**Kick-off: feed-axis motor for the slide range**

Our machine-tool customers need a permanent-magnet DC servo motor with brushes, a tachogenerator and an encoder. It turns the ball screw of a feed slide through a clamping coupling. We plan 1,000 a year, at a factory cost of no more than €1,400 each.

**Performance**
- 25 N m continuously at stall, 100 N m briefly, and 2.6 kW at 1200 rpm, in both directions.
- The existing drive gives up to 200 V DC, 20 A continuously and 80 A briefly.
- The shaft bears 1500 N radially at the middle of its extension. Bearings last 20,000 hours at full speed.

**Interfaces, fixed by the machine and its control**
- Flange for an IEC 60072 FF215 mounting: spigot 180 j6 x 4 mm, four 14 mm holes on a 215 mm circle, for M12 bolts fitted from the motor's side.
- Plain shaft end 32 k6 x 58 mm, with an M12 centre thread.
- Speed signal of 20 V per 1000 rpm. Position signal of 2500 lines at 5 V, on its own cable. An over-temperature contact for the drive's enable circuit.

**Room and handling**
- The body fits a 220 mm square round the shaft's axis and reaches no more than 650 mm behind the flange face, with the cable's bend. A removable lifting point and loose cable may lie outside the square.
- No more than 75 kg. It needs a lifting point for a hoist.

**Environment and service**
- Oil mist, coolant splash and metal dust: IP54. Air up to 40 °C, with no cooling air supplied.
- Brushes are changed with the motor on the machine. There is hand room on all four sides.

Processes and suppliers are open. Please show which choices the cost aim decides, and say plainly where a target has no reserve.

**Design reasoning**

## What 200 V and 20 A must deliver

Full speed is 125.7 rad/s, so 2.6 kW means 20.7 N m there. Stall is the harder continuous case: 25 N m from 20 A needs 1.25 N m/A with hot magnets. Cold magnets are stronger, and their back-voltage must still stay below 200 V. These two limits fix the winding. The shaft must carry 100 N m together with 1500 N, 29 mm ahead of the flange face.

## Fitting the field into a square

| Choice | Taken | Alternative, and why it loses |
|---|---|---|
| Frame | 190 mm square | The usual round FF215 flange is 250 mm across and misses the 220 mm limit |
| Magnets | Ferrite, 16 tiles | Rare earth shortens the motor, but we have the length and not the money |
| Poles | Middle of the flats | With poles at the corners, flux returns through 9 mm flats: 3.0 mWb / (9 x 218 mm²) = 1.5 T, at the knee of cast steel |
| Brushes | Four | With two, each carries 20 A, its full rating, and 80 A at peak |
| Encoder | In line behind the tachogenerator | A belt beside the shaft adds stretch and width |
| End castings | Aluminium | Iron turns about 7 kg into 18 kg and uses up the mass limit |

With the poles on the flats, the yoke thickens to 28 mm at each pole's edge and carries about 0.5 T. The solid corners also hold the tie rods, in line with the mounting holes. Between the flange's back and the rod ends, 39 mm stays free for an M12 x 30 hexagon bolt, 37.5 mm long.

## Torque from ferrite

The tiles are 19.8 mm thick and cover 67.5 degrees a pole. At an estimated 0.33 T over 0.0181 m², a pole gives 6.0 mWb cold; I estimate 5.2 mWb hot.

The armature is 130 mm across and 178 mm long; at 170 mm it would give 25 N m at 20 A, with nothing left for friction. Its 99 coils of four turns make 792 conductors in a two-path wave winding:

- Hot: 2 x 792 x 0.0052 / 2π = 1.31 N m/A, or 26.2 N m at 20 A.
- Cold: 1.51 N m/A, or 190 V at 1200 rpm. Resistance and brushes add about 8 V at rated load.

The 241 m of 1.8 mm wire forms two parallel paths of 0.8 ohm, so 0.4 ohm in all. The 33 slots are skewed by one pitch against cogging. The running gap is 0.8 mm to a brass liner, which keeps magnet chips off the armature.

## Losing heat through a closed skin

Hot copper loses 20² x 0.6 = 240 W and the brushes about 40 W. I estimate 5 W/K from armature to frame and 6.5 W/K from frame to surroundings. The rise is 280/5 + 280/6.5 = 99 K, so the winding reaches about 140 °C in 40 °C air. Wire and glass tape are class H, for 180 °C. A thermal switch on the rear hub opens at 100 °C.

## Shaft, bearings and torque path

The front bearing, a 6307, locates the shaft. The rear 6206 floats against a 120 N wave washer, so the shaft can grow. Their centres are 363.5 mm apart.

- Front load: 1500 x 423 / 363.5 = 1.75 kN, or 1.85 kN with the armature's weight.
- Fatigue life, at a 33 kN rating: (33/1.85)³ million turns, over 70,000 h at 1200 rpm.
- Bending at the front circlip groove, 33 mm across: 1500 x 49 / 3528 = 21 MPa. Peak torque adds 14 MPa of shear. With notch factors of 5 and 3 for the groove, that makes √(105² + 3 x 42²) = 128 MPa, against a fatigue limit of about 200 MPa for C45.

A knurl grips the core. Tie rods clamp the frame, and a 6 mm dowel at each yoke joint clocks it. If friction failed, one dowel would carry 100 N m / 94 mm = 1.06 kN, or 38 MPa in shear.

## Brushes that come out through the sides

Each brush carries 10 A on 1.98 cm², about 5 A/cm². Its spring rate is 0.25 N/mm. Pressed 24 mm it gives 6 N, and 4 N after 8 mm of wear.

Four flush covers open on the brushes. Two screws free a cover and two more the brush cap; then the brush slides out. The holders stand on an insulating ring, clamped by four bolts with nuts on the rear face. Slackened, it turns 4 degrees each way to set neutral.

## Materials and processes at 1,000 a year

| Pieces | Material | Process and what it asks |
|---|---|---|
| Front shield, rear housing, rear cap | Aluminium A356 | Gravity die casting: draft, 2 mm of stock on joint faces and bearing bores |
| Yoke | Cast steel | Sand casting, bored to 172 mm, ground |
| Shaft | Steel C45 | Turned, knurled, ground between centres |
| 356 armature sheets | M400-50A | Stamped; 356,000 a year pay for the die |
| Core end rings | Steel S355 | Turned |
| Core end discs; brush carrier | Phenolic laminate | Laser-cut; routed |
| Bearing cap; inner cap | 6061-T6; 11SMnPb30 | Turned |
| Seal sleeve | 100Cr6 | Turned, hardened, ground |
| Cage bars; cage rings | 6063-T6; 5052-H32 | Sawn from an extrusion; laser-cut |
| Bore liner; brush caps | Brass C260 | Laser-cut, the liner then rolled |
| Brush holders | Brass C360 | Milled, guide broached |
| Brush springs | Spring steel | Coiled |
| Tie rods | Steel C45 | Cut and threaded |
| Lifting bracket | Steel S355 | Sawn from flat bar, drilled, tapped |
| Encoder stub; adapter | 11SMnPb30; 6061-T6 | Turned |
| Covers, lid, plates | 5052-H32 | Laser-cut |
| Gaskets | Foam | Die-cut |

The front hub hangs on a 7 mm web that freezes first, so it needs risers of its own. Magnets, commutator, brushes, bearings, seal, feedback units and receptacles are bought.

## Keeping plug contacts out of the brush dust

Power enters by an M23 receptacle on the rear face, with two pins a pole. Four 2.5 mm² leads run behind the carrier to the brush caps, and a fifth earths the housing. Tachogenerator and switch wires share a second receptacle. Both are sealed at the back. The encoder cable leaves through a gland in the lid.

## Order of assembly

1. Press the shaft through the skewed sheets; fit the commutator, wind, impregnate and balance.
2. Build cage and magnets into the yoke, then magnetise.
3. Fit the rear bearing to the shaft, then the front shield with its bearing, sleeve and sealed cap.
4. Guide the stator over the armature with a fixture, against the magnets' pull.
5. Add the rear housing with its brush gear and leads; tighten the tie rods.
6. Insert the brushes and set neutral.
7. Fit tachogenerator, encoder, rear cap and covers.
8. Screw on the lifting bracket and both eyes.

The rear cap comes off for work on the feedback units without opening the motor.

The motor hangs from a steel bar across the yoke's top, with an eye 213 mm behind the flange face, over the centre of mass. Two M8 screws, 15 mm deep in the thick corners, carry 64 x 9.81 / 2 = 314 N each; they hold about 21 kN. The eye behind the flange sits 200 mm too far forward: hung from it alone, the motor would tip, so it takes only a steadying line. The bar and both eyes come off once the motor is on the machine. Their screw holes in the frame are blind, so it stays closed.

## Check against the brief

| Target | Verdict |
|---|---|
| 25 N m at stall | Not shown yet: 20 A x 1.31 N m/A = 26.2 N m, which leaves 1.2 N m for friction. The hot flux is an estimate, so this is to be tested; if the flux is low, core and magnets must lengthen |
| 100 N m peak | To be tested: 80 A x 1.31 N m/A = 105 N m before saturation, which may take more than the 5 N m to spare. If a field calculation at 80 A confirms that, the sheets need wider teeth |
| 2.6 kW at 1200 rpm on 200 V | To be tested: 15.8 A hot, about 198 V cold, which leaves no reserve in voltage. Flux over 1% above the estimate calls for a shorter core, at the cost of stall torque. Both directions are to be run, with the brushes on neutral |
| 1500 N radial | Met: 21 MPa bending at the groove, or 128 MPa with notch and peak torque, against about 200 MPa |
| 20,000 h | Fatigue life met; grease life to be tested |
| Flange and shaft end | Sizes met: spigot 180 x 4 mm, four 14 mm holes on 215 mm, shaft 32 k6 x 58 mm with M12. The spigot's band is js6, 1.5 µm too low, and must be changed to j6 |
| Feedback and thermal contact | Met with bought units: 20 V per 1000 rpm, 2500 lines, 100 °C switch |
| 220 mm square | Met: 190 mm body; plate rivets reach 96.7 mm from the axis |
| 650 mm | Met: 543 mm to the gland, about 573 mm with the cable's bend |
| 75 kg | Met by estimate: the pieces come to 61 kg, and I allow 3 kg for resin, leads, paint and heavy castings: 64 kg, to be weighed |
| Lifting point | Met with the removable bracket, which puts the hook over the centre of mass: 314 N on each screw, and 64 kg on an eye rated for 230 kg. The eye behind the flange must not carry the motor alone |
| IP54 | To be tested |
| 40 °C, no cooling air | To be tested: both heat conductances are estimates |
| Brush change in place | Met, with access to all four sides |
| 1,000 a year | The processes suit it; suppliers have yet to confirm capacity |
| €1,400 | Not costed; ferrite, near-net castings and laser-cut covers serve it. Quotes for all pieces must be added up before release |

The phenolic end discs lie against the hot winding, and such laminate is commonly rated for only about 120 °C. They must change to a class H glass laminate, which needs an ageing test at 140 °C before release.

design.py (build123d, millimetres) builds the pieces and their assembly, and ends with product, the parts list, where each made piece names the folder of its shop programs. Its other words: bodies: what moves as one, the first standing still; joins: how the copies of a body hold; joints: a tree, each at 0 in the pose drawn; cables: drawn only; order: each copy with the way it comes from, and how far; show: about six seconds of the product at work; stands: false if it is held, hung or bolted down; mounted: what a wall, door or bench holds; part_of: the larger machine; in_place: wound, tied or threaded where it sits; yearly: how many are made in a year; spec: the ratings, loads, sizes and flows of such a product; drives: what moves each axis; tolerances: datums, sizes and fits that matter, by piece. Part 1 of 3:

FILE: design.py
"""Permanent-magnet DC servo motor with tachogenerator and encoder: 25 N m, 1200 rpm, flange FF215.

Round pieces are built about z, which runs rearward along the shaft; seen from the rear, x is to the right and y is up.
A size that ends in _AT is a station: the distance behind the flange face.
"""

import math

from build123d import *


# Frame
SIDE = 190
HALF = SIDE / 2
CORNER_R = 30
SHIELD_L = 92
YOKE_L = 218
HOUSING_L = 108
HOUSING_AT = SHIELD_L + YOKE_L
REAR_AT = HOUSING_AT + HOUSING_L
QUARTERS = (0, 90, 180, 270)
DIAGONALS = (45, 135, 225, 315)
STOCK = 2  # on cast faces that are machined
DRAFT = 1.5
EDGE = 0.5  # lead-in of pilots and bores
BREAK = 0.5  # of the castings' cut edges that a hand meets
CAST_BREAK = STOCK + BREAK  # a chamfer that is cast in and runs on through the stock, so that the facing cut ends on it
SLIP = 0.04  # play of a pilot
KNURL = 0.08  # what the ground crests of the shaft's knurl stand over the bores that they grip
K_FIT = 0.01  # the middle of a k band, over the nominal size
YOKE_BORE = 172
REGISTER_D = YOKE_BORE - SLIP
REGISTER_H = 3.5
CAVITY_D = 164

# Clocking: a notch in each end of the yoke takes the tab of a cage ring and the dowel of an end casting
KEY_ANGLES = (45, 135)  # front, rear
KEY_W = 6
KEY_PLAY = 0.2
TAB_END = 90
NOTCH_END = 98
NOTCH_DEPTH = 7.8
DOWEL_R = 94
DOWEL_L = 16
DOWEL_IN = 10
DOWEL_HOLE = 12

# Flange to IEC 60072 FF215
FLANGE_T = 12
FLANGE_R = 20
BOLT_CIRCLE = 215
BOLT_HOLE = 14
SPIGOT_D = 180
SPIGOT_H = 4
SPIGOT_EDGE = 0.8

# Front shield
RECESS_D = 170
RECESS_FLOOR = 19
WEB_T = 7
HUB_D = 100
HUB_FACE = 14
HUB_BACK = 42
HUB_BORE = 70
RIBS = 8
RIB_TOP = 13.5
RIB_R = 2.8
RIB_SWEEP_R = 14
NECK_FLAT = 76
POCKET_END = 63
POCKET_ROOT = (HALF + NECK_FLAT / 2) / math.sqrt(2)
POCKET_STOCK = 1  # on the seats of the tie rods' nuts
POCKET_BLEND = 3
POCKET_LEDGE = 0.2  # left by the cutter behind the flange; washer and socket of an M12 bolt clear it
NUT_LEDGE = 1  # left beside the nuts' seats; both cuts end on the slope of a cast blend, and leave no square edge
EJECTOR_R = 65
EJECTOR_MARK = (7, 0.3)
EYE_AT = 13
EYE_BOSS = (16, 7)  # width, and height of its top over the eye's axis
EYE_BOSS_END = 67
EYE_CREST = (72, 18)  # where the rib rises from the boss, and the radius of its sweep
EYE_COLLAR = 25  # DIN 580 M10
EYE_SEAT_D = EYE_COLLAR + 2
EYE_SEAT = HALF - 1
EYE_SHIM = 1  # chosen so that the ring draws tight behind the flange face
EYE_TAP = 19
EYE_TURN = 22

# Tie rods
ROD_D = 8
ROD_L = 273
ROD_HOLE = 9
ROD_CHAMFER = 0.8
ROD_TAP = 17
ROD_THREAD_IN = 14
ROD_THREAD_OUT = 25

# Yoke
YOKE_ROD_HOLE = 12
SEAM_CHAMFER = 0.8
RELIEF_D = 231
RELIEF = 1.5
SEAM_W = 7
SEAM_DEPTH = 0.6
SEAM_SPAN = (48, 162)
DENT_SPAN = (24, 42)
DENT_W = 9

# Lifting bracket, across the yoke's top flat: round the motor, along it, and thickness
BRACKET = (130, 40, 20)
BRACKET_AT = 213  # over the motor's centre of mass
BRACKET_SCREWS = (-55, 55)  # in the yoke's thick corners
BRACKET_TAP = 17

# Field
AIR_GAP = 0.8
CORE_D = 130
LINER_T = 0.3
LINER_SEAM = 2
LINER_PLAY = 0.5  # to each cage ring
GLUE = 0.05
TILE_L = 50.5
TILE_GAP = 0.2
TILES = 4
POLE_ARC = 67.5
FIELD_L = TILES * TILE_L + (TILES + 1) * TILE_GAP
LINER_L = FIELD_L - 2 * LINER_PLAY
FIELD_AT = SHIELD_L + (YOKE_L - FIELD_L) / 2
LINER_R = CORE_D / 2 + AIR_GAP
FIELD_IN = LINER_R + LINER_T + GLUE
FIELD_OUT = YOKE_BORE / 2 - GLUE
BAR_PLAY = 0.4
CAGE_SCREW_R = 76
CAGE_TAP = 12
CAGE_RING_T = 3
CAGE_RING_D = (131.2, 171)  # it traps the liner, and lies between the two registers

# Armature
SHEET_T = 0.5
CORE_L = 178
SHEETS = round(CORE_L / SHEET_T)
CORE_AT = SHIELD_L + (YOKE_L - CORE_L) / 2
CORE_BORE = 45
CORE_SEAT_D = CORE_BORE + KNURL
SLOTS = 33
SKEW = 360 / SLOTS
SLOT_FOOT = (36, 1.8)  # centre and radius of the slot's round foot
SLOT_TOP = (62.5, 4.3)  # radius and half width under the tooth tips; the teeth are 3.3 wide, at 1.7 T
SLOT_NECK = (64, 1.5)
FILL_TOP = 61.7  # of the wire, under the liner's fold
LINER_FIT = 0.1
PAPER_T = 0.25
WEDGE_T = 0.5
OVERHANG = 7  # from the core to the coil ends
HEAD_L = 30
HEAD_R = (26, 62)
BAND_W = 25
BAND_T = 1.5
END_RING_D = 60
END_RING_T = 6
END_DISC_D = (END_RING_D + 0.4, CORE_D - 1)
END_DISC_T = 1
SUPPORT_T = 2  # of the tape on an end ring's rim
SUPPORT_L = 40
TAPE_FIT = 0.02
COMMUTATOR_AT = 332
COMMUTATOR_D = 84
COMMUTATOR_BORE = 40
COMMUTATOR_SEAT_D = COMMUTATOR_BORE + 0.04
COMMUTATOR_BUSH_D = 48
COMMUTATOR_HUB_D = 66
COMMUTATOR_BARS = 3 * SLOTS
TRACK_W = 36
RISER_D = 104
RISER_W = 5
MICA_W = 0.7
MICA_UNDERCUT = 1.2

# Bearings: bore, outside, width
FRONT_BEARING = (35, 80, 21)
REAR_BEARING = (30, 62, 16)
FRONT_BEARING_AT = 20
REAR_BEARING_AT = 386
CLIP_T = 1.5
CLIP_SLOT = 1.6
FRONT_CLIP_GROOVE = 33
REAR_CLIP_GROOVE = 28.6
CLIP_GROOVES = ((FRONT_CLIP_GROOVE, FRONT_BEARING_AT - CLIP_SLOT), (REAR_CLIP_GROOVE, REAR_BEARING_AT + REAR_BEARING[2]))
WAVE_D = (52.3, 61.6)
WAVE_T = 0.7
WAVE_H = 2.8

# Shaft; its end is 32 k6 x 58 to DIN 748, with a centre hole DIN 332 M12
END_D = 32
END_L = 58
END_TAP = 28
END_SINK_D = 19
FRONT_SHOULDER_D = 45
COLLAR_D = 50
COLLAR_W = 6
COLLAR_END = CORE_AT - END_RING_T
CORE_SEAT_END = CORE_AT + CORE_L + END_RING_T + 2  # knurled under the sheets and the rear ring
BACK_D = 44
COMMUTATOR_SEAT_END = COMMUTATOR_AT + RISER_W + TRACK_W + 1
REAR_SHOULDER_D = 37
TACHO_SEAT_D = 18
TACHO_SEAT_AT = 407
SHAFT_END_AT = 443
STUB_PILOT = (10, 6)  # diameter and depth
STUB_SINK_D = 12
STUB_TAP = 22

# Bearing caps and seal
CAP_SCREWS = 8
CAP_SCREW_R = 45
CAP_FACE = 10
CAP_BOSS_D = 63
CAP_BOSS_FACE = 3
CAP_HOLE = 41
CAP_PILOT_H = 4
SEAL = (40, 52, 7)
SEAL_AT = 6
SLEEVE_AT = 1.5
SLEEVE_BORE = FRONT_BEARING[0] - 0.02
SLEEVE_L = 14.5
INNER_CAP_D = 104
INNER_CAP_T = 9
INNER_CAP_SPIGOT = 2
INNER_CAP_HOLE = 46
INNER_CAP_RELIEF_D = 68
INNER_CAP_SCREWS = (22.5, 202.5)  # two screws from the rear keep the cap and the bearing in the shield while it is fitted
INNER_CAP_TAP = 12

# Rear housing, from its joint face
COVER_W = 90
COVER_T = 4
COVER_GAP = 1
COVER_START = HOUSING_L - COVER_W
COVER_CORNER = 2.5
SEAT_CORNER = 3.2
COVER_SCREWS = ((37, 101), (-37, 26))
SINK_D = 9
COVER_TAP = 10
COVER_SEAT = HALF - COVER_T
COVER_MIDDLE = COVER_START + COVER_W / 2
COVER_HOLES = tuple((x, z - COVER_MIDDLE) for x, z in COVER_SCREWS)
SEAT_HALF = COVER_W / 2 + COVER_GAP
SEAT_RUN_OUT = SEAT_HALF + 5
BREAK_RUN_OUT = 2  # the chamfer on a seat's rear edge ends so far from each wall
GASKET_T = 2
BED_DEPTH = 1.3  # each gasket lies in a bed, so that its cover closes on metal
BED_CUT = 68.5  # x + y of the edge of the two bare pads, which bear and earth a cover
WINDOW = ((19, 22, 4), (37, 40, 4), (37, 86, 4), (28, 95, 4), (-37, 95, 4), (-37, 40, 4), (-19, 22, 4))
FLOOR = 96
REAR_HUB_D = 84
REAR_HUB_FACE = 72
LIP = REAR_BEARING_AT - HOUSING_AT + REAR_BEARING[2] + WAVE_H
LIP_BORE = 52
CAP_PILOT_D = 106
CAP_BED_D = 117
TACHO_RECESS = 4
POST_R = 65  # inner edge of the four posts that bear the brush carrier
POST_W = 16
CARRIER_SEAT = 66
LIGHTENING = (53, 88, 80)  # the corner pockets of the rear face: from, to and depth
SHELF_X = 48  # a pad on the hub, for the earth screw and the thermal switch
SHELF_Y = (-18, 13)
SHELF_START = 79
SHELF_END = FLOOR - 2
SHELF_CORNER = 5.2
WIRE_HOLE = (46.5, 225, 5)  # radius, angle and size
WIRE_SLEEVE = (3, 5.2, 10)
ENTRIES = ((-75, 30), (-75, -20))  # of the power and the signal receptacle

# Brush gear
CARRIER_D = (92, 158)
CARRIER_SEAT_D = CARRIER_D[1] + 0.4
CARRIER_T = 6
CARRIER_BOLT_R = 72
CARRIER_BOLT_L = 55
CARRIER_BOLT_THREAD = 16
CARRIER_SWING = 4
CARRIER_NOTCH = (78, 20)  # radius, and angle from each holder
CARRIER_GROOVE = 1  # in which each holder lies
CARRIER_AT = HOUSING_AT + CARRIER_SEAT - CARRIER_T
BRUSH = (9.93, 19.92, 22)  # 10 x 20 to IEC 60136, as sold: thickness, width, length
BRUSH_GUIDE = (10.05, 20.08)  # 10 x 20 E10 to IEC 60136
HOLDER_R = COMMUTATOR_D / 2 + 2
HOLDER_H = 32
HOLDER_TOP = HOLDER_R + HOLDER_H
HOLDER_L = 26
HOLDER_W = 30
HOLDER_PLAY = 0.1
HOLDER_NOSE_W = 16
HOLDER_WING_L = 18
HOLDER_SCREW_X = 10.5
HOLDER_SCREW_R = 54
HOLDER_TAP = 11
BRUSH_AT = CARRIER_AT + CARRIER_GROOVE - HOLDER_L / 2
BRUSH_CAP_T = 1.5
BRUSH_CAP_W = 12
BRUSH_CAP_TAP = 10
PIGTAIL_D = 2
PIGTAIL_COIL = (2.1, 5)  # radius and pitch
FERRULE = (6.6, 2.4)
SPRING_D = 8
SPRING_WIRE = 0.6
SPRING_COILS = 13
SPRING_FREE = 38
SPRING_SEAT = 2
SPRING_R = COMMUTATOR_D / 2 + BRUSH[2] - SPRING_SEAT
SPRING_L = HOLDER_TOP - SPRING_R

# Connections
LUG = (14, 2.1, 8, 1.6)  # reach and radius of the barrel, width and thickness of the palm
LEAD_D = 3
WIRE_D = 1.4
EARTH_SCREW = (-5, 87)  # across the pad, and from the housing's joint face
SWITCH = (10, 87)
SWITCH_L = 12
SWITCH_STUD = 6
SHELF_TAP = 9
RECEPTACLE_FLANGE = (25, 2.5)  # M23 flange receptacle: four M2.5 on a square of 19.8, round a hole of 20
RECEPTACLE_SQUARE = 19.8
RECEPTACLE_HOLE = 20
RECEPTACLE_THREAD = (23, 7, 16)  # diameter, from, to
RECEPTACLE_L = (8, 22)  # into the wall, and out from it
RECEPTACLE_PIN_R = 4
RECEPTACLE_TAP = 7
RECEPTACLE_SCREWS = [(x + u * RECEPTACLE_SQUARE / 2, y + v * RECEPTACLE_SQUARE / 2) for x, y in ENTRIES for u in (-1, 1) for v in (-1, 1)]

# Feedback units
TACHO_AT = REAR_AT - TACHO_RECESS
TACHO_D = 84
TACHO_L = 32
TACHO_BORE = 62
TACHO_PILOT_H = 3
TACHO_SCREW_R = 37
TACHO_TAP = 10
STUB_AT = SHAFT_END_AT + 1
STUB_COLLAR = (24, 6, 19)  # diameter, width, across flats
STUB_FLATS_FROM = 1.5
STUB_THREAD = (8, 18)
STUB_RELIEF = (6.2, -7.5, -5)  # diameter, from, to
JOURNAL_D = 6
JOURNAL_L = 8  # each journal ends in its hub of the coupling, 0.9 short of the slits
JOURNAL_FLAT = 0.5
COUPLING = (19, 19)
COUPLING_AT = 451.5
COUPLING_SCREW = 3.5
ADAPTER_AT = TACHO_AT + TACHO_L
ADAPTER_L = 31
ADAPTER_PILOT_H = 2
ADAPTER_FOOT = 5
ADAPTER_D = (52, 62)
ADAPTER_WEB = 4
ADAPTER_HOLE = 24
ADAPTER_WINDOW = 12
ADAPTER_WINDOW_Z = 12
ENCODER = (58, 39)  # synchro flange 58: pilot 50 x 3, three M4 on 42
ENCODER_PILOT = (50, 3)
ENCODER_SHAFT_L = 10
ENCODER_BOSS = 1.5
ENCODER_SCREW_R = 21
ENCODER_AT = ADAPTER_AT + ADAPTER_L - ENCODER_PILOT[1]
OUTLET = (-10, 14)

# Rear cap
REAR_CAP_L = 100
NECK_D = 110
RIM_D = 127
RIM_T = 7
REAR_CAP_BORE = 100
REAR_CAP_PILOT = 3.5
REAR_CAP_PILOT_D = CAP_PILOT_D - 0.1
FOOT_D = 124
FOOT_T = 7
FOOT_EAR_R = 7
FOOT_SCREW_R = 72
FOOT_SCREWS = (67.5, 112.5, 247.5, 292.5)  # clear of the carrier's nuts and the receptacles
FOOT_SEAT_R = 66
LID_T = 4
LID_SCREW_R = 58
LID_BED_D = 108
LID_AT = REAR_AT + REAR_CAP_L

# Type plates, signal cable and plug
PLATE = (11, 55, 0.5)
TOP_PLATE = (-54.5, 389)
RIVETS = (-22, 22)
RIVET = (2, 5)
RIVET_HOLE = 5.5
SIDE_PLATE_AT = 345
CABLE_D = 7
CABLE_COIL = ((17, 561, 107), (36, 569, 98), (58, 567, 85), (72, 559, 66), (74, 551, 43), (68, 539, 24), (57, 524, 11), (40, 513, 5), (14, 512, 6), (-10, 525, 18),
              (-24, 534, 48), (-23, 535, 86), (-10, 532, 120), (28, 530, 140), (55, 530, 126), (78, 529, 103), (93, 523, 75), (94, 512, 50), (82, 496, 30), (63, 478, 16),
              (38, 459, 7), (14, 449, 4), (-8, 456, 4), (-15, 476, 4), (-4, 495, 4), (18, 501, 4), (46, 499, 5))
PLUG_L = 92
PLUG_FACE = (158, 452, 22)
PLUG_HEADING = 66
PLUG_TILT = 9

CLEAR = {2.5: 2.7, 4: 4.5, 5: 5.5, 8: 9}
PITCH = {2.5: 0.45, 3: 0.5, 4: 0.7, 5: 0.8, 8: 1.25, 10: 1.5, 12: 1.75}
UP = (Align.CENTER, Align.CENTER, Align.MIN)
DOWN = (Align.CENTER, Align.CENTER, Align.MAX)


def polar(r, angle):
    return r * math.cos(math.radians(angle)), r * math.sin(math.radians(angle))


def lean(length, angle=DRAFT):
    return length * math.tan(math.radians(angle))


def outline(points, plane=Plane.XY):
    """A closed figure through points (u, v); a third number rounds that corner."""
    corners = [p[:2] for p in points]
    if sum(a[0] * b[1] - b[0] * a[1] for a, b in zip(corners, corners[1:] + corners[:1])) < 0:
        corners.reverse()
    with BuildSketch(plane) as figure:
        Polygon(*corners, align=None)
        for u, v, radius in (p for p in points if len(p) == 3):
            fillet(figure.vertices().sort_by_distance((u, v, 0))[0], radius)
    return figure.sketch


def section(points):
    """The half section of a round piece, through points (radius, z)."""
    return outline(points, Plane.XZ)


def square(half, z):
    """The frame's rounded square, grown or shrunk to this half width."""
    with BuildSketch(Plane.XY.offset(z)) as figure:
        RectangleRounded(2 * half, 2 * half, half - HALF + CORNER_R)
    return figure.sketch


def flat(angle, r):
    """A plane that faces outward at that angle and radius: x runs round the motor, y along it."""
    return Plane((*polar(r, angle), 0), x_dir=(*polar(1, angle + 90), 0), z_dir=(*polar(1, angle), 0))


def drilled_depth(d, depth):
    return depth + 3 * PITCH[d]


def tapped(d, depth):
    """A blind tapped hole that goes down from the origin, with its pilot hole and the drill's point."""
    core, end = (d - PITCH[d]) / 2, drilled_depth(d, depth)
    with BuildPart() as hole:
        revolve(section([(0, 1), (d / 2, 1), (d / 2, -depth), (core, -depth), (core, -end), (0, -end - lean(core, 20))]), Axis.Z)
    return hole.part


def drilled(d, depth):
    """A hole that goes down from the origin and ends in the drill's point."""
    with BuildPart() as hole:
        revolve(section([(0, 1), (d / 2, 1), (d / 2, -depth), (0, -depth - lean(d / 2, 31))]), Axis.Z)
    return hole.part


def flare(points, plane, size):
    """The chamfer round an opening that goes down from the plane, with its outline through these points."""
    with BuildPart() as cone:
        with BuildSketch(plane.offset(1)):
            add(outline(points))
            offset(amount=size + 0.5)
        extrude(amount=-size - 1.5)
        chamfer(cone.faces().sort_by(Axis(plane.origin, plane.z_dir))[0].edges(), size + 1)
    return cone.part


def rib_section(x, top):
    """A round-topped rib with a blended root, cut across at x, with its crest at z = top."""
    knee, side, skirt = RECESS_FLOOR - 1.1 - RIB_TOP, polar(RIB_R, -8), polar(7, 40)
    root = side[0] + lean(knee - RIB_R - side[1], 8)
    with BuildSketch(Plane.YZ.offset(x).shift_origin((x, 0, top))) as figure:
        with BuildLine():
            crown = ThreePointArc((side[0], RIB_R + side[1]), (0, 0), (-side[0], RIB_R + side[1]))
            Polyline(crown @ 1, (-root, knee), (-root - skirt[0], knee + skirt[1]), (root + skirt[0], knee + skirt[1]), (root, knee), crown @ 0)
        make_face()
        fillet(figure.vertices().group_by(Axis.Y)[-2], 2.5)
    return figure.sketch


def rib():
    """It runs out along x, and dies away up the wall of the recess."""
    turn = RECESS_D / 2 - RIB_SWEEP_R
    figure = rib_section(turn, RIB_TOP)
    with BuildPart() as web:
        extrude(figure, turn - HUB_D / 2 + 4, dir=(-1, 0, 0))
        revolve(figure, Axis((turn, 0, RIB_TOP - RIB_SWEEP_R), (0, 1, 0)), 88)
    return web.part


def eye_boss():
    """The block round the eye's thread; the rib's crest runs on over it."""
    half, top, foot = EYE_BOSS[0] / 2, EYE_AT - EYE_BOSS[1], RECESS_FLOOR + 2
    flank, (start, sweep) = half + lean(foot - top, 6), EYE_CREST
    with BuildPart() as boss:
        extrude(outline([(-half, top, 5), (half, top, 5), (flank, foot), (-flank, foot)], Plane.YZ.offset(EYE_BOSS_END)), HALF - EYE_BOSS_END)
        draft(boss.faces().sort_by(Axis.X)[0], Plane.XY.offset(RECESS_FLOOR), -6)
        fillet(boss.faces().sort_by(Axis.X)[0].edges().sort_by(Axis.Z)[:5], 3)
        revolve(rib_section(start, top + 0.2), Axis((start, 0, top + 0.2 - sweep), (0, 1, 0)), 50)
    return boss.part


def shield_recess():
    """The ribbed hollow in the flange face, as cast."""
    top, hub, mouth, rim = -SPIGOT_H - STOCK, HUB_FACE - STOCK, RECESS_D / 2, HUB_D / 2 + 0.25
    mark, depth = EJECTOR_MARK[0] / 2, EJECTOR_MARK[1]
    with BuildPart() as room:
        revolve(section([(0, top), (mouth + 0.1, top), (mouth - 1.5, RECESS_FLOOR, 8), (HUB_D / 2 + 0.7, RECESS_FLOOR, 2.5), (rim, hub + CAST_BREAK), (rim - CAST_BREAK, hub),
                         (HUB_BORE / 2 - STOCK, hub), (HUB_BORE / 2 - STOCK - 0.5, FRONT_BEARING_AT + STOCK), (0, FRONT_BEARING_AT + STOCK)]), Axis.Z)
        with Locations((0, 0, RECESS_FLOOR)):  # two ejector marks between each pair of ribs
            for thirds in (1, 2):
                with PolarLocations(EJECTOR_R, RIBS, thirds * 120 / RIBS):
                    Cone(mark, mark - depth / 3, depth, align=UP)
        with PolarLocations(0, RIBS):
            add(rib(), mode=Mode.SUBTRACT)
        add(eye_boss(), mode=Mode.SUBTRACT)
    return room.part


def shield_cavity():
    """The room for the front coil ends, as cast."""
    top, floor, hub = SHIELD_L + REGISTER_H + STOCK, RECESS_FLOOR + WEB_T, HUB_BACK + STOCK
    seat = FRONT_BEARING[1] / 2 - STOCK
    with BuildPart() as room:
        revolve(section([(0, top), (CAVITY_D / 2, top), (CAVITY_D / 2 - lean(top - floor), floor, 6), (INNER_CAP_D / 2 + 1, floor, 4), (INNER_CAP_D / 2, hub),
                         (seat, hub), (seat - 0.7, FRONT_BEARING_AT + STOCK, 2), (0, FRONT_BEARING_AT + STOCK)]), Axis.Z)
    return room.part


def pocket_blends(z, way, side):
    """The fillets between the neck's slanted faces and the pockets' ends at z, within a square of that side; way leads from the pocket into the metal."""
    toe, near = POCKET_ROOT + POCKET_BLEND + 0.5, POCKET_ROOT - 2
    corners = [(near, z - 6 * way), (POCKET_ROOT, z - 6 * way), (POCKET_ROOT, z - 0.2 * way, POCKET_BLEND), (toe, z + 0.1 * way), (toe, z + 6 * way), (near, z + 6 * way)]
    with BuildPart() as blends:
        for angle in DIAGONALS:
            extrude(outline(corners, Plane.XZ.rotated((0, 0, angle))), HALF / 2, both=True)
        Box(side, side, SHIELD_L, align=UP, mode=Mode.INTERSECT)
    return blends.part


def shield_outside():
    """The front shield's outer body, as cast."""
    back, ear, end = FLANGE_T + 1.5, POCKET_END - POCKET_STOCK, SHIELD_L + STOCK
    bevel = back - FLANGE_T + BREAK
    with BuildPart() as flange:
        with BuildSketch(Plane.XY.offset(-STOCK)):
            RectangleRounded(SIDE, SIDE, FLANGE_R)
        extrude(amount=back + STOCK)
        chamfer(flange.faces().sort_by(Axis.Z)[0].edges(), CAST_BREAK)
        chamfer(flange.faces().sort_by(Axis.Z)[-1].edges(), bevel)
    with BuildPart() as body:
        with BuildSketch(Plane.XY.offset(ear)):
            RectangleRounded(SIDE, SIDE, CORNER_R)
        extrude(amount=end - ear)
        fillet(body.faces().sort_by(Axis.Z)[0].edges(), 5)
        chamfer(body.faces().sort_by(Axis.Z)[-1].edges(), CAST_BREAK)
        loft([square(HALF - CORNER_R + 1, ear - 0.8), square(HALF - 5.5, ear)], ruled=True)  # draft of the pockets' ends
        add(flange.part)
        with BuildSketch(Plane.XY.offset(back)):
            RectangleRounded(SIDE - 2 * bevel - 1, SIDE - 2 * bevel - 1, FLANGE_R - bevel - 0.5)
        with BuildSketch(Plane.XY.offset(back + 0.9)):
            RectangleRounded(SIDE - 2 * CORNER_R, SIDE - 2 * CORNER_R, 1)
        loft(ruled=True)
        with BuildSketch(Plane.XY.offset(FLANGE_T / 2)):  # the eight-sided neck
            Rectangle(SIDE, SIDE)
            Rectangle(2 * POCKET_ROOT, 2 * POCKET_ROOT, rotation=45, mode=Mode.INTERSECT)
        extrude(amount=SHIELD_L - FLANGE_T)
        add([pocket_blends(ear - 0.8, 1, SIDE), pocket_blends(back + 0.9, -1, SIDE - 2 * bevel - 2)])
        with Locations((0, 0, -STOCK)):
            Cone(SPIGOT_D / 2 + STOCK - 0.8, SPIGOT_D / 2 + STOCK, SPIGOT_H, align=DOWN)
        with Locations((0, 0, end)):
            Cone(YOKE_BORE / 2 + 2.5 * STOCK, YOKE_BORE / 2 + STOCK / 2, REGISTER_H, align=UP)
    return body.part


def register(z, way):
    """What is turned off a joint face at z, round the spigot that enters the yoke; way is the side on which the yoke lies."""
    r, tip = REGISTER_D / 2, z + way * REGISTER_H
    return section([(SIDE, z), (r, z), (r, tip - way * EDGE), (r - EDGE, tip), (0, tip), (0, tip + way * 9), (SIDE, tip + way * 9)])


def make_front_shield():
    seat, spigot, mouth = FRONT_BEARING[1] / 2, SPIGOT_D / 2, RECESS_D / 2
    with BuildPart() as shield:
        add(shield_outside())
        add([shield_recess(), shield_cavity()], mode=Mode.SUBTRACT)
        revolve(section([(SIDE, 0), (spigot, 0), (spigot, SPIGOT_EDGE - SPIGOT_H), (spigot - SPIGOT_EDGE, -SPIGOT_H), (mouth + BREAK, -SPIGOT_H),
                         (mouth - BREAK, 2 * BREAK - SPIGOT_H), (0, -SPIGOT_H), (0, -20), (SIDE, -20)]), Axis.Z, mode=Mode.SUBTRACT)
        revolve(register(SHIELD_L, 1), Axis.Z, mode=Mode.SUBTRACT)
        revolve(section([(0, 0), (HUB_D / 2 + 2, 0), (HUB_D / 2 + 2, HUB_FACE), (HUB_BORE / 2 + EDGE, HUB_FACE), (HUB_BORE / 2, HUB_FACE + EDGE), (HUB_BORE / 2, FRONT_BEARING_AT),
                         (seat, FRONT_BEARING_AT), (seat, HUB_BACK - EDGE), (seat + EDGE, HUB_BACK), (INNER_CAP_D / 2 + 3, HUB_BACK), (INNER_CAP_D / 2 + 3, SHIELD_L), (0, SHIELD_L)]), Axis.Z, mode=Mode.SUBTRACT)
        for z, way, ledge in ((FLANGE_T, 1, POCKET_LEDGE), (POCKET_END, -1, NUT_LEDGE)):  # seats for the mounting bolts and the tie rods' nuts
            with BuildSketch(Plane.XY.offset(z)):
                with PolarLocations(POCKET_ROOT + ledge, 4, 45):
                    Rectangle(40, 100, align=(Align.MIN, Align.CENTER))
            extrude(amount=way * 8, mode=Mode.SUBTRACT)
        with PolarLocations(BOLT_CIRCLE / 2, 4, 45):
            Cylinder(BOLT_HOLE / 2, FLANGE_T, align=UP, mode=Mode.SUBTRACT)
            Cone(BOLT_HOLE / 2 + EDGE, BOLT_HOLE / 2, EDGE, align=UP, mode=Mode.SUBTRACT)
            with Locations((0, 0, FLANGE_T)):
                Cone(BOLT_HOLE / 2, BOLT_HOLE / 2 + BREAK, BREAK, align=DOWN, mode=Mode.SUBTRACT)
            Cylinder(ROD_HOLE / 2, SHIELD_L, align=UP, mode=Mode.SUBTRACT)
        with PolarLocations(CAP_SCREW_R, CAP_SCREWS):
            Cylinder(CLEAR[5] / 2, HUB_BACK, align=UP, mode=Mode.SUBTRACT)
        with Locations(*((*polar(CAP_SCREW_R, a), HUB_BACK) for a in INNER_CAP_SCREWS)):
            add(tapped(4, INNER_CAP_TAP), mode=Mode.SUBTRACT)
        with Locations((*polar(DOWEL_R, KEY_ANGLES[0]), SHIELD_L)):
            add(drilled(KEY_W, DOWEL_HOLE), mode=Mode.SUBTRACT)
        with Locations(flat(0, EYE_SEAT).location * Pos(0, EYE_AT)):
            Cylinder(EYE_SEAT_D / 2, 2, align=UP, mode=Mode.SUBTRACT)
            with Locations((0, 0, HALF - EYE_SEAT - BREAK)):
                Cone(EYE_SEAT_D / 2, EYE_SEAT_D / 2 + 1, 1, align=UP, mode=Mode.SUBTRACT)
            add(tapped(10, EYE_TAP), mode=Mode.SUBTRACT)
    return shield.part


def make_bearing_cap():
    """From its seat on the hub."""
    face, boss, seal = CAP_FACE - HUB_FACE, CAP_BOSS_FACE - HUB_FACE, SEAL_AT - HUB_FACE
    pilot, bore = (HUB_BORE - SLIP) / 2, SEAL[1] / 2
    with BuildPart() as cap:
        revolve(section([(CAP_HOLE / 2, boss), (CAP_BOSS_D / 2, boss, 1), (CAP_BOSS_D / 2 + 1, face, 3), (HUB_D / 2 - EDGE, face), (HUB_D / 2, face + EDGE), (HUB_D / 2, 0), (pilot, 0),
                         (pilot, CAP_PILOT_H - EDGE), (pilot - EDGE, CAP_PILOT_H), (bore + EDGE, CAP_PILOT_H), (bore, CAP_PILOT_H - 1.5), (bore, seal), (CAP_HOLE / 2, seal)]), Axis.Z)
        with PolarLocations(CAP_SCREW_R, CAP_SCREWS):
            Hole(CLEAR[5] / 2)
    return cap.part


def make_inner_bearing_cap():
    """From the face that clamps the outer ring"""
    pilot, rim, end = FRONT_BEARING[1] / 2 - 0.05, INNER_CAP_D / 2, INNER_CAP_SPIGOT + INNER_CAP_T
    with BuildPart() as cap:
        revolve(section([(INNER_CAP_RELIEF_D / 2, 0), (pilot - 0.3, 0), (pilot, 0.3), (pilot, INNER_CAP_SPIGOT), (rim - EDGE, INNER_CAP_SPIGOT), (rim, INNER_CAP_SPIGOT + EDGE), (rim, end - EDGE),
                         (rim - EDGE, end), (INNER_CAP_HOLE / 2, end), (INNER_CAP_HOLE / 2, 4), (INNER_CAP_RELIEF_D / 2, 4)]), Axis.Z)
        with PolarLocations(CAP_SCREW_R, CAP_SCREWS):
            Hole(5 / 2)
        with Locations(*(polar(CAP_SCREW_R, a) for a in INNER_CAP_SCREWS)):
            Hole(CLEAR[4] / 2)
    return cap.part


def ring(bore, outside, width, edge=EDGE):
    with BuildPart() as part:
        Cylinder(outside / 2, width, align=UP)
        Hole(bore / 2)
        if edge:
            chamfer(part.edges().filter_by(GeomType.CIRCLE), edge)
    return part.part


def make_seal_sleeve():
    return ring(SLEEVE_BORE, SEAL[0], SLEEVE_L)


def make_core_end_ring():
    return ring(CORE_BORE, END_RING_D, END_RING_T)


def shaft_steps():
    """Diameter and rear end of each step of the shaft, from the drive end."""
    return [(END_D + K_FIT, 0), (FRONT_BEARING[0] + K_FIT, FRONT_BEARING_AT + FRONT_BEARING[2]), (FRONT_SHOULDER_D, COLLAR_END - COLLAR_W), (COLLAR_D, COLLAR_END),
            (CORE_SEAT_D, CORE_SEAT_END), (BACK_D, COMMUTATOR_AT), (COMMUTATOR_SEAT_D, COMMUTATOR_SEAT_END), (REAR_SHOULDER_D, REAR_BEARING_AT),
            (REAR_BEARING[0] + K_FIT, TACHO_SEAT_AT), (TACHO_SEAT_D - 0.02, SHAFT_END_AT)]


def shaft_profile():
    """The shaft's outline, with a lead-in on each step."""
    steps = shaft_steps()
    points = [(steps[0][0] / 2 - 1, -END_L), (steps[0][0] / 2, 1 - END_L)]
    for (d, z), (next_d, _) in zip(steps, steps[1:]):
        if next_d > d:
            points += [(d / 2, z), (next_d / 2 - EDGE, z), (next_d / 2, z + EDGE)]
        elif d == CORE_SEAT_D:  # a cone that leads the sheets on
            points += [(d / 2, z - 2), (next_d / 2, z)]
        else:
            points += [(d / 2, z - EDGE), (d / 2 - EDGE, z), (next_d / 2, z)]
    return points + [(steps[-1][0] / 2, SHAFT_END_AT - EDGE), (steps[-1][0] / 2 - EDGE, SHAFT_END_AT)]


def make_shaft():
    with BuildPart() as shaft:
        revolve(section([(0, -END_L), *shaft_profile(), (0, SHAFT_END_AT)]), Axis.Z)
        for d, z in CLIP_GROOVES:
            revolve(section([(d / 2, z), (d, z), (d, z + CLIP_SLOT), (d / 2, z + CLIP_SLOT)]), Axis.Z, mode=Mode.SUBTRACT)
        with Locations(Location((0, 0, -END_L), (180, 0, 0))):
            add(tapped(12, END_TAP), mode=Mode.SUBTRACT)
            Cone(5, END_SINK_D / 2, (END_SINK_D / 2 - 5) / lean(1, 30), align=DOWN, mode=Mode.SUBTRACT)
        with Locations((0, 0, SHAFT_END_AT)):
            add(tapped(STUB_THREAD[0], STUB_TAP), mode=Mode.SUBTRACT)
            Cylinder(STUB_PILOT[0] / 2, STUB_PILOT[1], align=DOWN, mode=Mode.SUBTRACT)
            Cone(STUB_PILOT[0] / 2, STUB_SINK_D / 2, (STUB_SINK_D - STUB_PILOT[0]) / 2 / lean(1, 30), align=DOWN, mode=Mode.SUBTRACT)
    return shaft.part


def slot(inset, top):
    """An armature slot along x from its round foot to the radius top, drawn in by inset."""
    foot, r, half = SLOT_FOOT[0], SLOT_FOOT[1] - inset, SLOT_TOP[1] - inset
    with BuildSketch() as figure:
        with BuildLine():
            ThreePointArc((foot, r), (foot - r, 0), (foot, -r))
            Polyline((foot, -r), (top, -half), (top, half), (foot, r))
        make_face()
    return figure.sketch


def lamination_slot():
    """A slot with its mouth between the tooth tips."""
    mouth = [SLOT_TOP, SLOT_NECK, (CORE_D / 2 + 0.5, SLOT_NECK[1])]
    with BuildSketch() as figure:
        add([slot(0, SLOT_TOP[0]), outline(mouth + [(r, -half) for r, half in reversed(mouth)])])
    return figure.sketch


def slotted(bore, outside, thickness):
    with BuildPart() as sheet:
        with BuildSketch():
            Circle(outside / 2)
            Circle(bore / 2, mode=Mode.SUBTRACT)
            with PolarLocations(0, SLOTS):
                add(lamination_slot(), mode=Mode.SUBTRACT)
        extrude(amount=thickness)
    return sheet.part


def make_lamination():
    return slotted(CORE_BORE, CORE_D, SHEET_T)


def make_end_disc():
    """It insulates a face of the core, and lies round the end ring, outside the clamped stack."""
    return slotted(*END_DISC_D, END_DISC_T)


def make_winding_support(*shaft):
    """Glass tape over an end ring and the shaft, on which the coil ends bed. It runs from the core's face, over the shaft's outline (diameter, z)."""
    rim, bed, flank = END_RING_D / 2, HEAD_R[0] - TAPE_FIT, OVERHANG - TAPE_FIT
    under = [(d / 2 + TAPE_FIT, z + TAPE_FIT) for d, z in ((END_RING_D, END_RING_T), *shaft)]
    with BuildPart() as support:
        revolve(section([(rim + TAPE_FIT, END_DISC_T), *under, (under[-1][0], SUPPORT_L), (bed, SUPPORT_L), (bed, flank), (rim + SUPPORT_T, flank), (rim + SUPPORT_T, END_DISC_T)]), Axis.Z)
    return support.part


def skewed(figure, overhang):
    """The figure drawn through all slots of the skewed core, and overhang beyond each end."""
    rate = SKEW / CORE_L
    start = figure.face().moved(Location((0, 0, -overhang), -rate * overhang))
    bar = Solid.extrude_linear_with_rotation(start, (0, 0, -overhang), (0, 0, CORE_L + 2 * overhang), rate * (CORE_L + 2 * overhang))
    return [bar.rotate(Axis.Z, k * 360 / SLOTS) for k in range(SLOTS)]


def make_slot_liners():
    """Strips of paper whose edges are folded over each other under the wedge. The 33 are one piece here, and the strips between the layers aren't drawn"""
    with BuildSketch() as figure:
        add(slot(LINER_FIT, FILL_TOP + PAPER_T))
        add(slot(LINER_FIT + PAPER_T, FILL_TOP), mode=Mode.SUBTRACT)
    return Compound(skewed(figure.sketch, OVERHANG - 1))


def make_slot_wedges():
    """Strips of stiff paper that close the slots under the tooth tips; the 33 are one piece here"""
    with BuildSketch() as figure:
        with Locations((FILL_TOP + PAPER_T + 0.02, 0)):
            Rectangle(WEDGE_T, 2 * SLOT_TOP[1] - 0.3, align=(Align.MIN, Align.CENTER))
    return Compound(skewed(figure.sketch, OVERHANG - 1))


def make_winding():
    """A wave winding of 99 coils with four turns each. Its copper fills 44 per cent of a lined slot and 39 of the coil ends; it is drawn as the bundles that it forms"""
    inner, outer = HEAD_R
    riser = COMMUTATOR_AT - CORE_AT
    with BuildPart() as winding:
        for z, way in ((-OVERHANG, -1), (CORE_L + OVERHANG, 1)):
            revolve(section([(inner, z), (outer, z), (outer, z + way * HEAD_L, 4), (inner, z + way * HEAD_L, 5)]), Axis.Z)
        add(skewed(slot(LINER_FIT + PAPER_T + 0.03, FILL_TOP - 0.02), OVERHANG + 0.5))
        with BuildSketch(Plane.XY.offset(riser)):  # the coils' leads to the risers
            with PolarLocations(RISER_D / 2 - 3, SLOTS):
                Rectangle(5, 6)
        extrude(amount=-12)
    return winding.part


def make_band():
    return ring(2 * HEAD_R[1] + 0.04, 2 * (HEAD_R[1] + BAND_T), BAND_W, 0)


def make_commutator_bars():
    track, end = COMMUTATOR_D / 2, RISER_W + TRACK_W
    with BuildPart() as bars:
        revolve(section([(COMMUTATOR_HUB_D / 2, 0), (RISER_D / 2, 0), (RISER_D / 2, RISER_W), (track, RISER_W), (track, end), (COMMUTATOR_HUB_D / 2, end)]), Axis.Z)
        with BuildSketch(Plane.XY.offset(1)):  # undercut mica
            with PolarLocations(track - MICA_UNDERCUT, COMMUTATOR_BARS):
                Rectangle(RISER_D / 2, MICA_W, align=(Align.MIN, Align.CENTER))
        extrude(amount=end, mode=Mode.SUBTRACT)
    return bars.part


def make_commutator_hub():
    return ring(COMMUTATOR_BUSH_D, COMMUTATOR_HUB_D, RISER_W + TRACK_W, 0)


def make_commutator_bush():
    return ring(COMMUTATOR_BORE, COMMUTATOR_BUSH_D, RISER_W + TRACK_W)


def corner_chamfers():
    """What the yoke's four corners are cast short of, so that the cut of their relief ends on a chamfer."""
    with BuildPart() as keep:
        extrude(square(HALF, -2 * STOCK), YOKE_L + 4 * STOCK)
        chamfer(keep.edges().group_by(Axis.Z)[0] + keep.edges().group_by(Axis.Z)[-1], 2 * STOCK + RELIEF + BREAK)
    with BuildPart() as corners:
        for z, way in ((RELIEF + BREAK, -1), (YOKE_L - RELIEF - BREAK, 1)):
            far = z + way * (RELIEF + 2 * STOCK)
            revolve(section([(RELIEF_D / 2, z), (SIDE, z), (SIDE, far), (RELIEF_D / 2, far)]), Axis.Z)
        add(keep.part, mode=Mode.SUBTRACT)
    return corners.part


def yoke_outside():
    with BuildPart() as body:
        extrude(square(HALF, 0), YOKE_L)
        chamfer(body.edges().group_by(Axis.Z)[0] + body.edges().group_by(Axis.Z)[-1], SEAM_CHAMFER)
        with BuildSketch(flat(90, HALF)):  # the seam along the top, which is cast in
            for (start, end), width in ((SEAM_SPAN, SEAM_W), (DENT_SPAN, DENT_W)):
                with Locations((0, (start + end) / 2)):
                    RectangleRounded(width, end - start, 3.2)
        extrude(amount=-SEAM_DEPTH, taper=50, mode=Mode.SUBTRACT)
    return body.part


def make_yoke():
    r = YOKE_BORE / 2
    with BuildPart() as yoke:
        add(yoke_outside())
        add(corner_chamfers(), mode=Mode.SUBTRACT)
        for z, way in ((0, 1), (YOKE_L, -1)):  # the corners stand clear, so that the joints close on the flats
            revolve(section([(RELIEF_D / 2, z), (SIDE, z), (SIDE, z + way * RELIEF), (RELIEF_D / 2, z + way * RELIEF)]), Axis.Z, mode=Mode.SUBTRACT)
        revolve(section([(0, 0), (r + EDGE, 0), (r, EDGE), (r, YOKE_L - EDGE), (r + EDGE, YOKE_L), (0, YOKE_L)]), Axis.Z, mode=Mode.SUBTRACT)
        with PolarLocations(BOLT_CIRCLE / 2, 4, 45):
            Hole(YOKE_ROD_HOLE / 2)
        with Locations(*(flat(90, HALF).location * Pos(x, BRACKET_AT - SHIELD_L) for x in BRACKET_SCREWS)):
            add(tapped(8, BRACKET_TAP), mode=Mode.SUBTRACT)
        for z, way, angle in zip((0, YOKE_L), (1, -1), KEY_ANGLES):
            with BuildSketch(Plane.XY.offset(z)):
                with PolarLocations(r, 1, angle):
                    SlotOverall(2 * (NOTCH_END - r), KEY_W + KEY_PLAY)
            extrude(amount=way * NOTCH_DEPTH, mode=Mode.SUBTRACT)
    return yoke.part


def make_lifting_bracket():
    """From its seat on the yoke; the eye screws into its middle."""
    with BuildPart() as bracket:
        Box(*BRACKET, align=UP)
        chamfer(bracket.edges(), 1)
        Hole(10 / 2)
        with Locations(*((x, 0) for x in BRACKET_SCREWS)):
            Hole(CLEAR[8] / 2)
    return bracket.part


def make_magnet():
    with BuildPart() as tile:
        revolve(section([(FIELD_IN, 0), (FIELD_OUT, 0), (FIELD_OUT, TILE_L), (FIELD_IN, TILE_L)]).rotate(Axis.Z, -POLE_ARC / 2), Axis.Z, POLE_ARC)
    return tile.part


def cage_bar_section():
    """An aluminium profile that fills the room between two poles, about its screw port."""
    half = (90 - POLE_ARC) / 2 - math.degrees(BAR_PLAY / CAGE_SCREW_R)
    inner, outer = FIELD_IN + 0.1, FIELD_OUT - 0.1
    with BuildSketch() as figure:
        with BuildLine(Plane.XY):
            ThreePointArc(*(polar(inner, a) for a in (-half, 0, half)))
            ThreePointArc(*(polar(outer, a) for a in (-half, 0, half)))
            for a in (-half, half):
                Line(polar(inner, a), polar(outer, a))
        make_face()
        fillet(figure.vertices(), 1)
    return figure.sketch.moved(Pos(-CAGE_SCREW_R, 0))


def make_cage_bar():
    with BuildPart() as bar:
        extrude(cage_bar_section(), FIELD_L, dir=(0, 0, 1))
        with Locations(Rot(180, 0, 0), Pos(0, 0, FIELD_L)):
            add(tapped(4, CAGE_TAP), mode=Mode.SUBTRACT)
    return bar.part


def make_cage_ring():
    with BuildPart() as cage:
        with BuildSketch():
            Circle(CAGE_RING_D[1] / 2)
            Rectangle(TAB_END, KEY_W, rotation=KEY_ANGLES[0], align=(Align.MIN, Align.CENTER))
            Circle(CAGE_RING_D[0] / 2, mode=Mode.SUBTRACT)
        extrude(amount=CAGE_RING_T)
        with PolarLocations(CAGE_SCREW_R, 4, 45):
            Hole(CLEAR[4] / 2)
    return cage.part


def make_bore_liner():
    with BuildPart() as liner:
        add(ring(2 * LINER_R, 2 * (LINER_R + LINER_T), LINER_L, 0))
        Box(SIDE, LINER_SEAM, LINER_L, align=(Align.MIN, Align.CENTER, Align.MIN), mode=Mode.SUBTRACT)  # open seam, behind a cage bar
    return liner.part


def make_tie_rod():
    with BuildPart() as rod:
        Cylinder(ROD_D / 2, ROD_L, align=UP)
        chamfer(rod.edges().filter_by(GeomType.CIRCLE), ROD_CHAMFER)
    return rod.part


def housing_outside():
    """The rear housing's outer body, as cast."""
    with BuildPart() as body:
        extrude(square(HALF, -STOCK), HOUSING_L + 2 * STOCK)
        chamfer(body.edges().group_by(Axis.Z)[0] + body.edges().group_by(Axis.Z)[-1], CAST_BREAK)
        with Locations((0, 0, -STOCK)):
            Cone(YOKE_BORE / 2 + STOCK / 2, YOKE_BORE / 2 + 2.5 * STOCK, REGISTER_H, align=DOWN)
    return body.part


def housing_cavity():
    """The room for the brush gear with hub, posts and pad, as cast"""
    top, hub, seat = -REGISTER_H - STOCK, REAR_HUB_FACE - STOCK, REAR_BEARING[1] / 2 - STOCK
    with BuildPart() as room:
        revolve(section([(0, top), (CAVITY_D / 2, top), (CAVITY_D / 2 - lean(FLOOR - top), FLOOR, 3), (REAR_HUB_D / 2 + 0.7, FLOOR, 2), (REAR_HUB_D / 2, hub),
                         (seat, hub), (seat - 0.7, LIP - STOCK, 2), (0, LIP - STOCK)]), Axis.Z)
        with BuildSketch(Plane.XY.offset(CARRIER_SEAT - CARRIER_T - 1)):
            with PolarLocations(POST_R, 4, 45):
                RectangleRounded(20, POST_W, 5, align=(Align.MIN, Align.CENTER))
        extrude(amount=FLOOR - CARRIER_SEAT + CARRIER_T + 2, taper=-DRAFT, mode=Mode.SUBTRACT)
        with BuildSketch(Plane.XY.offset(SHELF_START)):
            with Locations((-SHELF_X - 1.5, SHELF_Y[0])):
                RectangleRounded(16, SHELF_Y[1] - SHELF_Y[0], 3, align=(Align.MIN, Align.MIN))
        extrude(amount=FLOOR - SHELF_START + 1, taper=-DRAFT, mode=Mode.SUBTRACT)
    return room.part


def housing_window(angle):
    """A window to the brushes, as cast."""
    with BuildPart() as window:
        extrude(outline(WINDOW, flat(angle, HALF + 1)), -30, taper=DRAFT)
    return window.part


def housing_hollows():
    """What is cast into the rear face: the middle hole and four corner pockets"""
    near, far, depth = LIGHTENING
    top, cut = HOUSING_L + STOCK, CAVITY_D / 2 + 9
    corner = [(far, far, far - HALF + CORNER_R), (near, far, 4), (near, cut * math.sqrt(2) - near, 4), (cut * math.sqrt(2) - near, near, 4), (far, near, 4)]
    with BuildPart() as hollows:
        for angle in QUARTERS:
            face = Plane.XY.offset(top).rotated((0, 0, angle))
            extrude(outline(corner, face), -depth - STOCK, taper=DRAFT)
            add(flare(corner, face, CAST_BREAK - lean(CAST_BREAK)))
        with Locations((0, 0, LIP - STOCK)):
            Cone(LIP_BORE / 2 - STOCK - 0.6, LIP_BORE / 2 - STOCK, top - LIP + STOCK, align=UP)
    return hollows.part


def without_pads(half, rear, cut, r):
    """Corners of a cover's square, about its middle, less the two that hold the screws."""
    return [(half - cut, -half, r), (half, -half, r), (half, cut - half, r), (cut - rear, rear, r), (-half, rear, r), (-half, half - cut, r)]

def cover_steps():
    """Depth and corners of a cover's seat and of its gasket's bed, from the joint face; both run out at the rear."""
    seat = [(x, y, SEAT_CORNER) for x, y in ((-SEAT_HALF, -SEAT_HALF), (SEAT_HALF, -SEAT_HALF), (SEAT_HALF, SEAT_RUN_OUT), (-SEAT_HALF, SEAT_RUN_OUT))]
    bed = without_pads(SEAT_HALF, SEAT_RUN_OUT, BED_CUT, SEAT_CORNER)
    return [(depth, [(x, COVER_MIDDLE + y, r) for x, y, r in corners]) for depth, corners in ((COVER_T, seat), (COVER_T + BED_DEPTH, bed))]


def window_break():
    """How far the chamfer round a window reaches past its outline, which the draft has drawn in at the gasket's bed."""
    return BREAK - lean(1 + COVER_T + BED_DEPTH)


def seat_rear_edges():
    """Depth, start and end of the edges in which a cover's pad and its gasket's bed meet the rear face."""
    pad = BED_CUT - COVER_W / 2
    return [(COVER_T, pad - 1, SEAT_HALF - BREAK_RUN_OUT), (COVER_T + BED_DEPTH, BREAK_RUN_OUT - SEAT_HALF, pad - BREAK_RUN_OUT)]


def rear_recess():
    """The steps in the rear face: the bed of the cap's gasket, the bore for its pilot, and the tachogenerator's seat."""
    bed, pilot = HOUSING_L - BED_DEPTH, CAP_PILOT_D / 2
    return [(CAP_BED_D / 2, HOUSING_L), (CAP_BED_D / 2, bed), (pilot + 0.3, bed), (pilot, bed - 0.3), (pilot, HOUSING_L - TACHO_RECESS)]


def make_rear_housing():
    seat, carrier, lip, recess = REAR_BEARING[1] / 2, CARRIER_SEAT_D / 2, LIP_BORE / 2, HOUSING_L - TACHO_RECESS
    with BuildPart() as housing:
        add(housing_outside())
        add([housing_cavity(), housing_hollows(), *(housing_window(a) for a in QUARTERS)], mode=Mode.SUBTRACT)
        revolve(register(0, -1), Axis.Z, mode=Mode.SUBTRACT)
        revolve(section([(0, 0), (carrier, 0), (carrier, CARRIER_SEAT), (REAR_HUB_D / 2 + 3, CARRIER_SEAT), (REAR_HUB_D / 2 + 3, REAR_HUB_FACE), (seat + 1, REAR_HUB_FACE), (seat, REAR_HUB_FACE + 1),
                         (seat, LIP), (lip, LIP), (lip, recess - EDGE), (lip + EDGE, recess), *reversed(rear_recess()),
                         (SIDE, HOUSING_L), (SIDE, HOUSING_L + 9), (0, HOUSING_L + 9)]), Axis.Z, mode=Mode.SUBTRACT)
        for angle in QUARTERS:
            for depth, corners in cover_steps():
                extrude(outline(corners, flat(angle, HALF - depth)), 10, mode=Mode.SUBTRACT)
            add([flare(cover_steps()[0][1], flat(angle, HALF), BREAK), flare(WINDOW, flat(angle, COVER_SEAT - BED_DEPTH), window_break())], mode=Mode.SUBTRACT)
            for depth, start, end in seat_rear_edges():
                floor = HALF - depth
                wedge = [(floor + 1, HOUSING_L - BREAK - 1), (floor + 1, HOUSING_L + 1), (floor - BREAK - 1, HOUSING_L + 1)]
                extrude(outline(wedge, Plane.XZ.rotated((0, 0, angle)).offset(-start)), end - start, dir=(*polar(1, angle + 90), 0), mode=Mode.SUBTRACT)
            with Locations(*(flat(angle, COVER_SEAT).location * Pos(*p) for p in COVER_SCREWS)):
                add(tapped(4, COVER_TAP), mode=Mode.SUBTRACT)
        with BuildSketch(flat(180, SHELF_X)):  # the pad's bare face
            with Locations((-sum(SHELF_Y) / 2, SHELF_END)):
                RectangleRounded(SHELF_Y[1] - SHELF_Y[0] + 2, 30, SHELF_CORNER, align=(Align.CENTER, Align.MAX))
        extrude(amount=4, mode=Mode.SUBTRACT)
        with Locations(*(flat(180, SHELF_X).location * Pos(*p) for p in (EARTH_SCREW, SWITCH))):
            add(tapped(4, SHELF_TAP), mode=Mode.SUBTRACT)
        with Locations(*(Location((*polar(BOLT_CIRCLE / 2, a), 0), (180, 0, 0)) for a in DIAGONALS)):
            add(tapped(ROD_D, ROD_TAP), mode=Mode.SUBTRACT)
        with Locations(Location((*polar(DOWEL_R, KEY_ANGLES[1]), 0), (180, 0, 0))):
            add(drilled(KEY_W, DOWEL_HOLE), mode=Mode.SUBTRACT)
        with Locations(*((*polar(CARRIER_BOLT_R, a), CARRIER_SEAT) for a in DIAGONALS)):
            Cylinder(CLEAR[5] / 2, HOUSING_L, align=UP, mode=Mode.SUBTRACT)
        with Locations(*((*polar(TACHO_SCREW_R, a), recess) for a in DIAGONALS)):
            add(tapped(4, TACHO_TAP), mode=Mode.SUBTRACT)
        with Locations(*((x, y, HOUSING_L) for x, y in RECEPTACLE_SCREWS)):
            add(tapped(2.5, RECEPTACLE_TAP), mode=Mode.SUBTRACT)
        for places, d in ((ENTRIES, RECEPTACLE_HOLE), ([polar(FOOT_SCREW_R, a) for a in FOOT_SCREWS], 5), ([polar(*WIRE_HOLE[:2])], WIRE_HOLE[2])):
            with Locations(*((x, y, HOUSING_L) for x, y in places)):
                add(drilled(d, HOUSING_L - FLOOR + 5), mode=Mode.SUBTRACT)
        with Locations(*(flat(90, HALF).location * Pos(TOP_PLATE[0], TOP_PLATE[1] - HOUSING_AT + y) for y in RIVETS)):
            add(drilled(RIVET[0], RIVET_HOLE), mode=Mode.SUBTRACT)
    return housing.part


def make_brush_cover():
    with BuildPart() as cover:
        with BuildSketch():
            RectangleRounded(COVER_W, COVER_W, COVER_CORNER)
        extrude(amount=COVER_T)
        with Locations(*((x, y, COVER_T) for x, y in COVER_HOLES)):
            CounterSinkHole(CLEAR[4] / 2, SINK_D / 2, counter_sink_angle=90)
    return cover.part


def make_cover_gasket():
    with BuildPart() as gasket:
        with BuildSketch():
            add(outline(without_pads(COVER_W / 2, COVER_W / 2, BED_CUT - COVER_GAP, COVER_CORNER)))
            add(outline([(x, z - COVER_MIDDLE, r) for x, z, r in WINDOW]), mode=Mode.SUBTRACT)
        extrude(amount=GASKET_T)
    return gasket.part


def make_cover_plate():
    with BuildPart() as plate:
        with BuildSketch():
            RectangleRounded(*PLATE[:2], 1)
        extrude(amount=PLATE[2])
    return plate.part


def make_type_plate():
    with BuildPart() as plate:
        add(make_cover_plate())
        with Locations(*((0, y) for y in RIVETS)):
            Hole(RIVET[0] / 2 + 0.2)
    return plate.part


def carrier_outline():
    """The leads pass its four flats."""
    with BuildSketch() as figure:
        Circle(CARRIER_D[1] / 2)
        Rectangle(2 * HOLDER_TOP, 2 * HOLDER_TOP, mode=Mode.INTERSECT)
    return figure.sketch


def make_brush_carrier():
    """From the face that lies on the posts. Four nuts on the motor's rear face clamp it with 8 kN; once they are slackened, it turns by hand"""
    with BuildPart() as carrier:
        with BuildSketch():
            add(carrier_outline())
            Circle(CARRIER_D[0] / 2, mode=Mode.SUBTRACT)
            for angle in DIAGONALS:  # slots for setting the neutral position; they keep the bolts' square necks from turning
                SlotArc(Edge.make_circle(CARRIER_BOLT_R, start_angle=angle - CARRIER_SWING, end_angle=angle + CARRIER_SWING), CLEAR[5], mode=Mode.SUBTRACT)
            with PolarLocations(HOLDER_SCREW_R, 4):
                with Locations((0, HOLDER_SCREW_X), (0, -HOLDER_SCREW_X)):
                    Circle(CLEAR[4] / 2, mode=Mode.SUBTRACT)
            with PolarLocations(CARRIER_NOTCH[0], 4, CARRIER_NOTCH[1]):  # for the insulated rod that turns it, through any window
                Circle(CLEAR[4] / 2, mode=Mode.SUBTRACT)
        extrude(amount=CARRIER_T)
        with BuildSketch(Plane.XY.offset(CARRIER_T)):
            for angle in QUARTERS[:2]:
                Rectangle(SIDE, HOLDER_W + HOLDER_PLAY, rotation=angle)
        extrude(amount=-CARRIER_GROOVE, mode=Mode.SUBTRACT)
    return carrier.part


def holder_outline():
    half = [(HOLDER_W / 2, HOLDER_L / 2, 1), (HOLDER_W / 2, HOLDER_L / 2 - HOLDER_WING_L, 1), (HOLDER_NOSE_W / 2, HOLDER_L / 2 - HOLDER_WING_L, 5.2), (HOLDER_NOSE_W / 2, -HOLDER_L / 2, 1)]
    return outline(half + [(-x, y, r) for x, y, r in reversed(half)])


def make_brush_holder():
    """The brush slides along z; the face at +y lies on the carrier."""
    with BuildPart() as holder:
        extrude(holder_outline(), HOLDER_H)
        Box(*BRUSH_GUIDE, HOLDER_H, align=UP, mode=Mode.SUBTRACT)
        for x in (-HOLDER_SCREW_X, HOLDER_SCREW_X):
            with Locations((x, 0, HOLDER_H)):
                add(tapped(4, BRUSH_CAP_TAP), mode=Mode.SUBTRACT)
            with Locations(Location((x, HOLDER_L / 2, HOLDER_SCREW_R - HOLDER_R), (-90, 0, 0))):
                add(tapped(4, HOLDER_TAP), mode=Mode.SUBTRACT)
    return holder.part


def make_brush_cap():
    with BuildPart() as cap:
        with BuildSketch():
            RectangleRounded(HOLDER_W + 1, BRUSH_CAP_W, 2)
            Circle(PIGTAIL_D / 2 + 0.05, mode=Mode.SUBTRACT)
            with GridLocations(2 * HOLDER_SCREW_X, 0, 2, 1):
                Circle(CLEAR[4] / 2, mode=Mode.SUBTRACT)
        extrude(amount=BRUSH_CAP_T)
    return cap.part


def make_brush():
    """From the crown of the commutator, to which its face is bedded."""
    with BuildPart() as brush:
        with Locations((0, 0, BRUSH[2])):
            Box(BRUSH[0], BRUSH[1], BRUSH[2] + 1, align=DOWN)
            chamfer(brush.edges().filter_by(Axis.Z), 0.5)
            Cylinder(SPRING_D / 2 + 0.2, SPRING_SEAT, align=DOWN, mode=Mode.SUBTRACT)
        with Locations(Location((0, 0, -COMMUTATOR_D / 2), (90, 0, 0))):
            Cylinder(COMMUTATOR_D / 2 + 0.01, 2 * BRUSH[1], mode=Mode.SUBTRACT)
    return brush.part
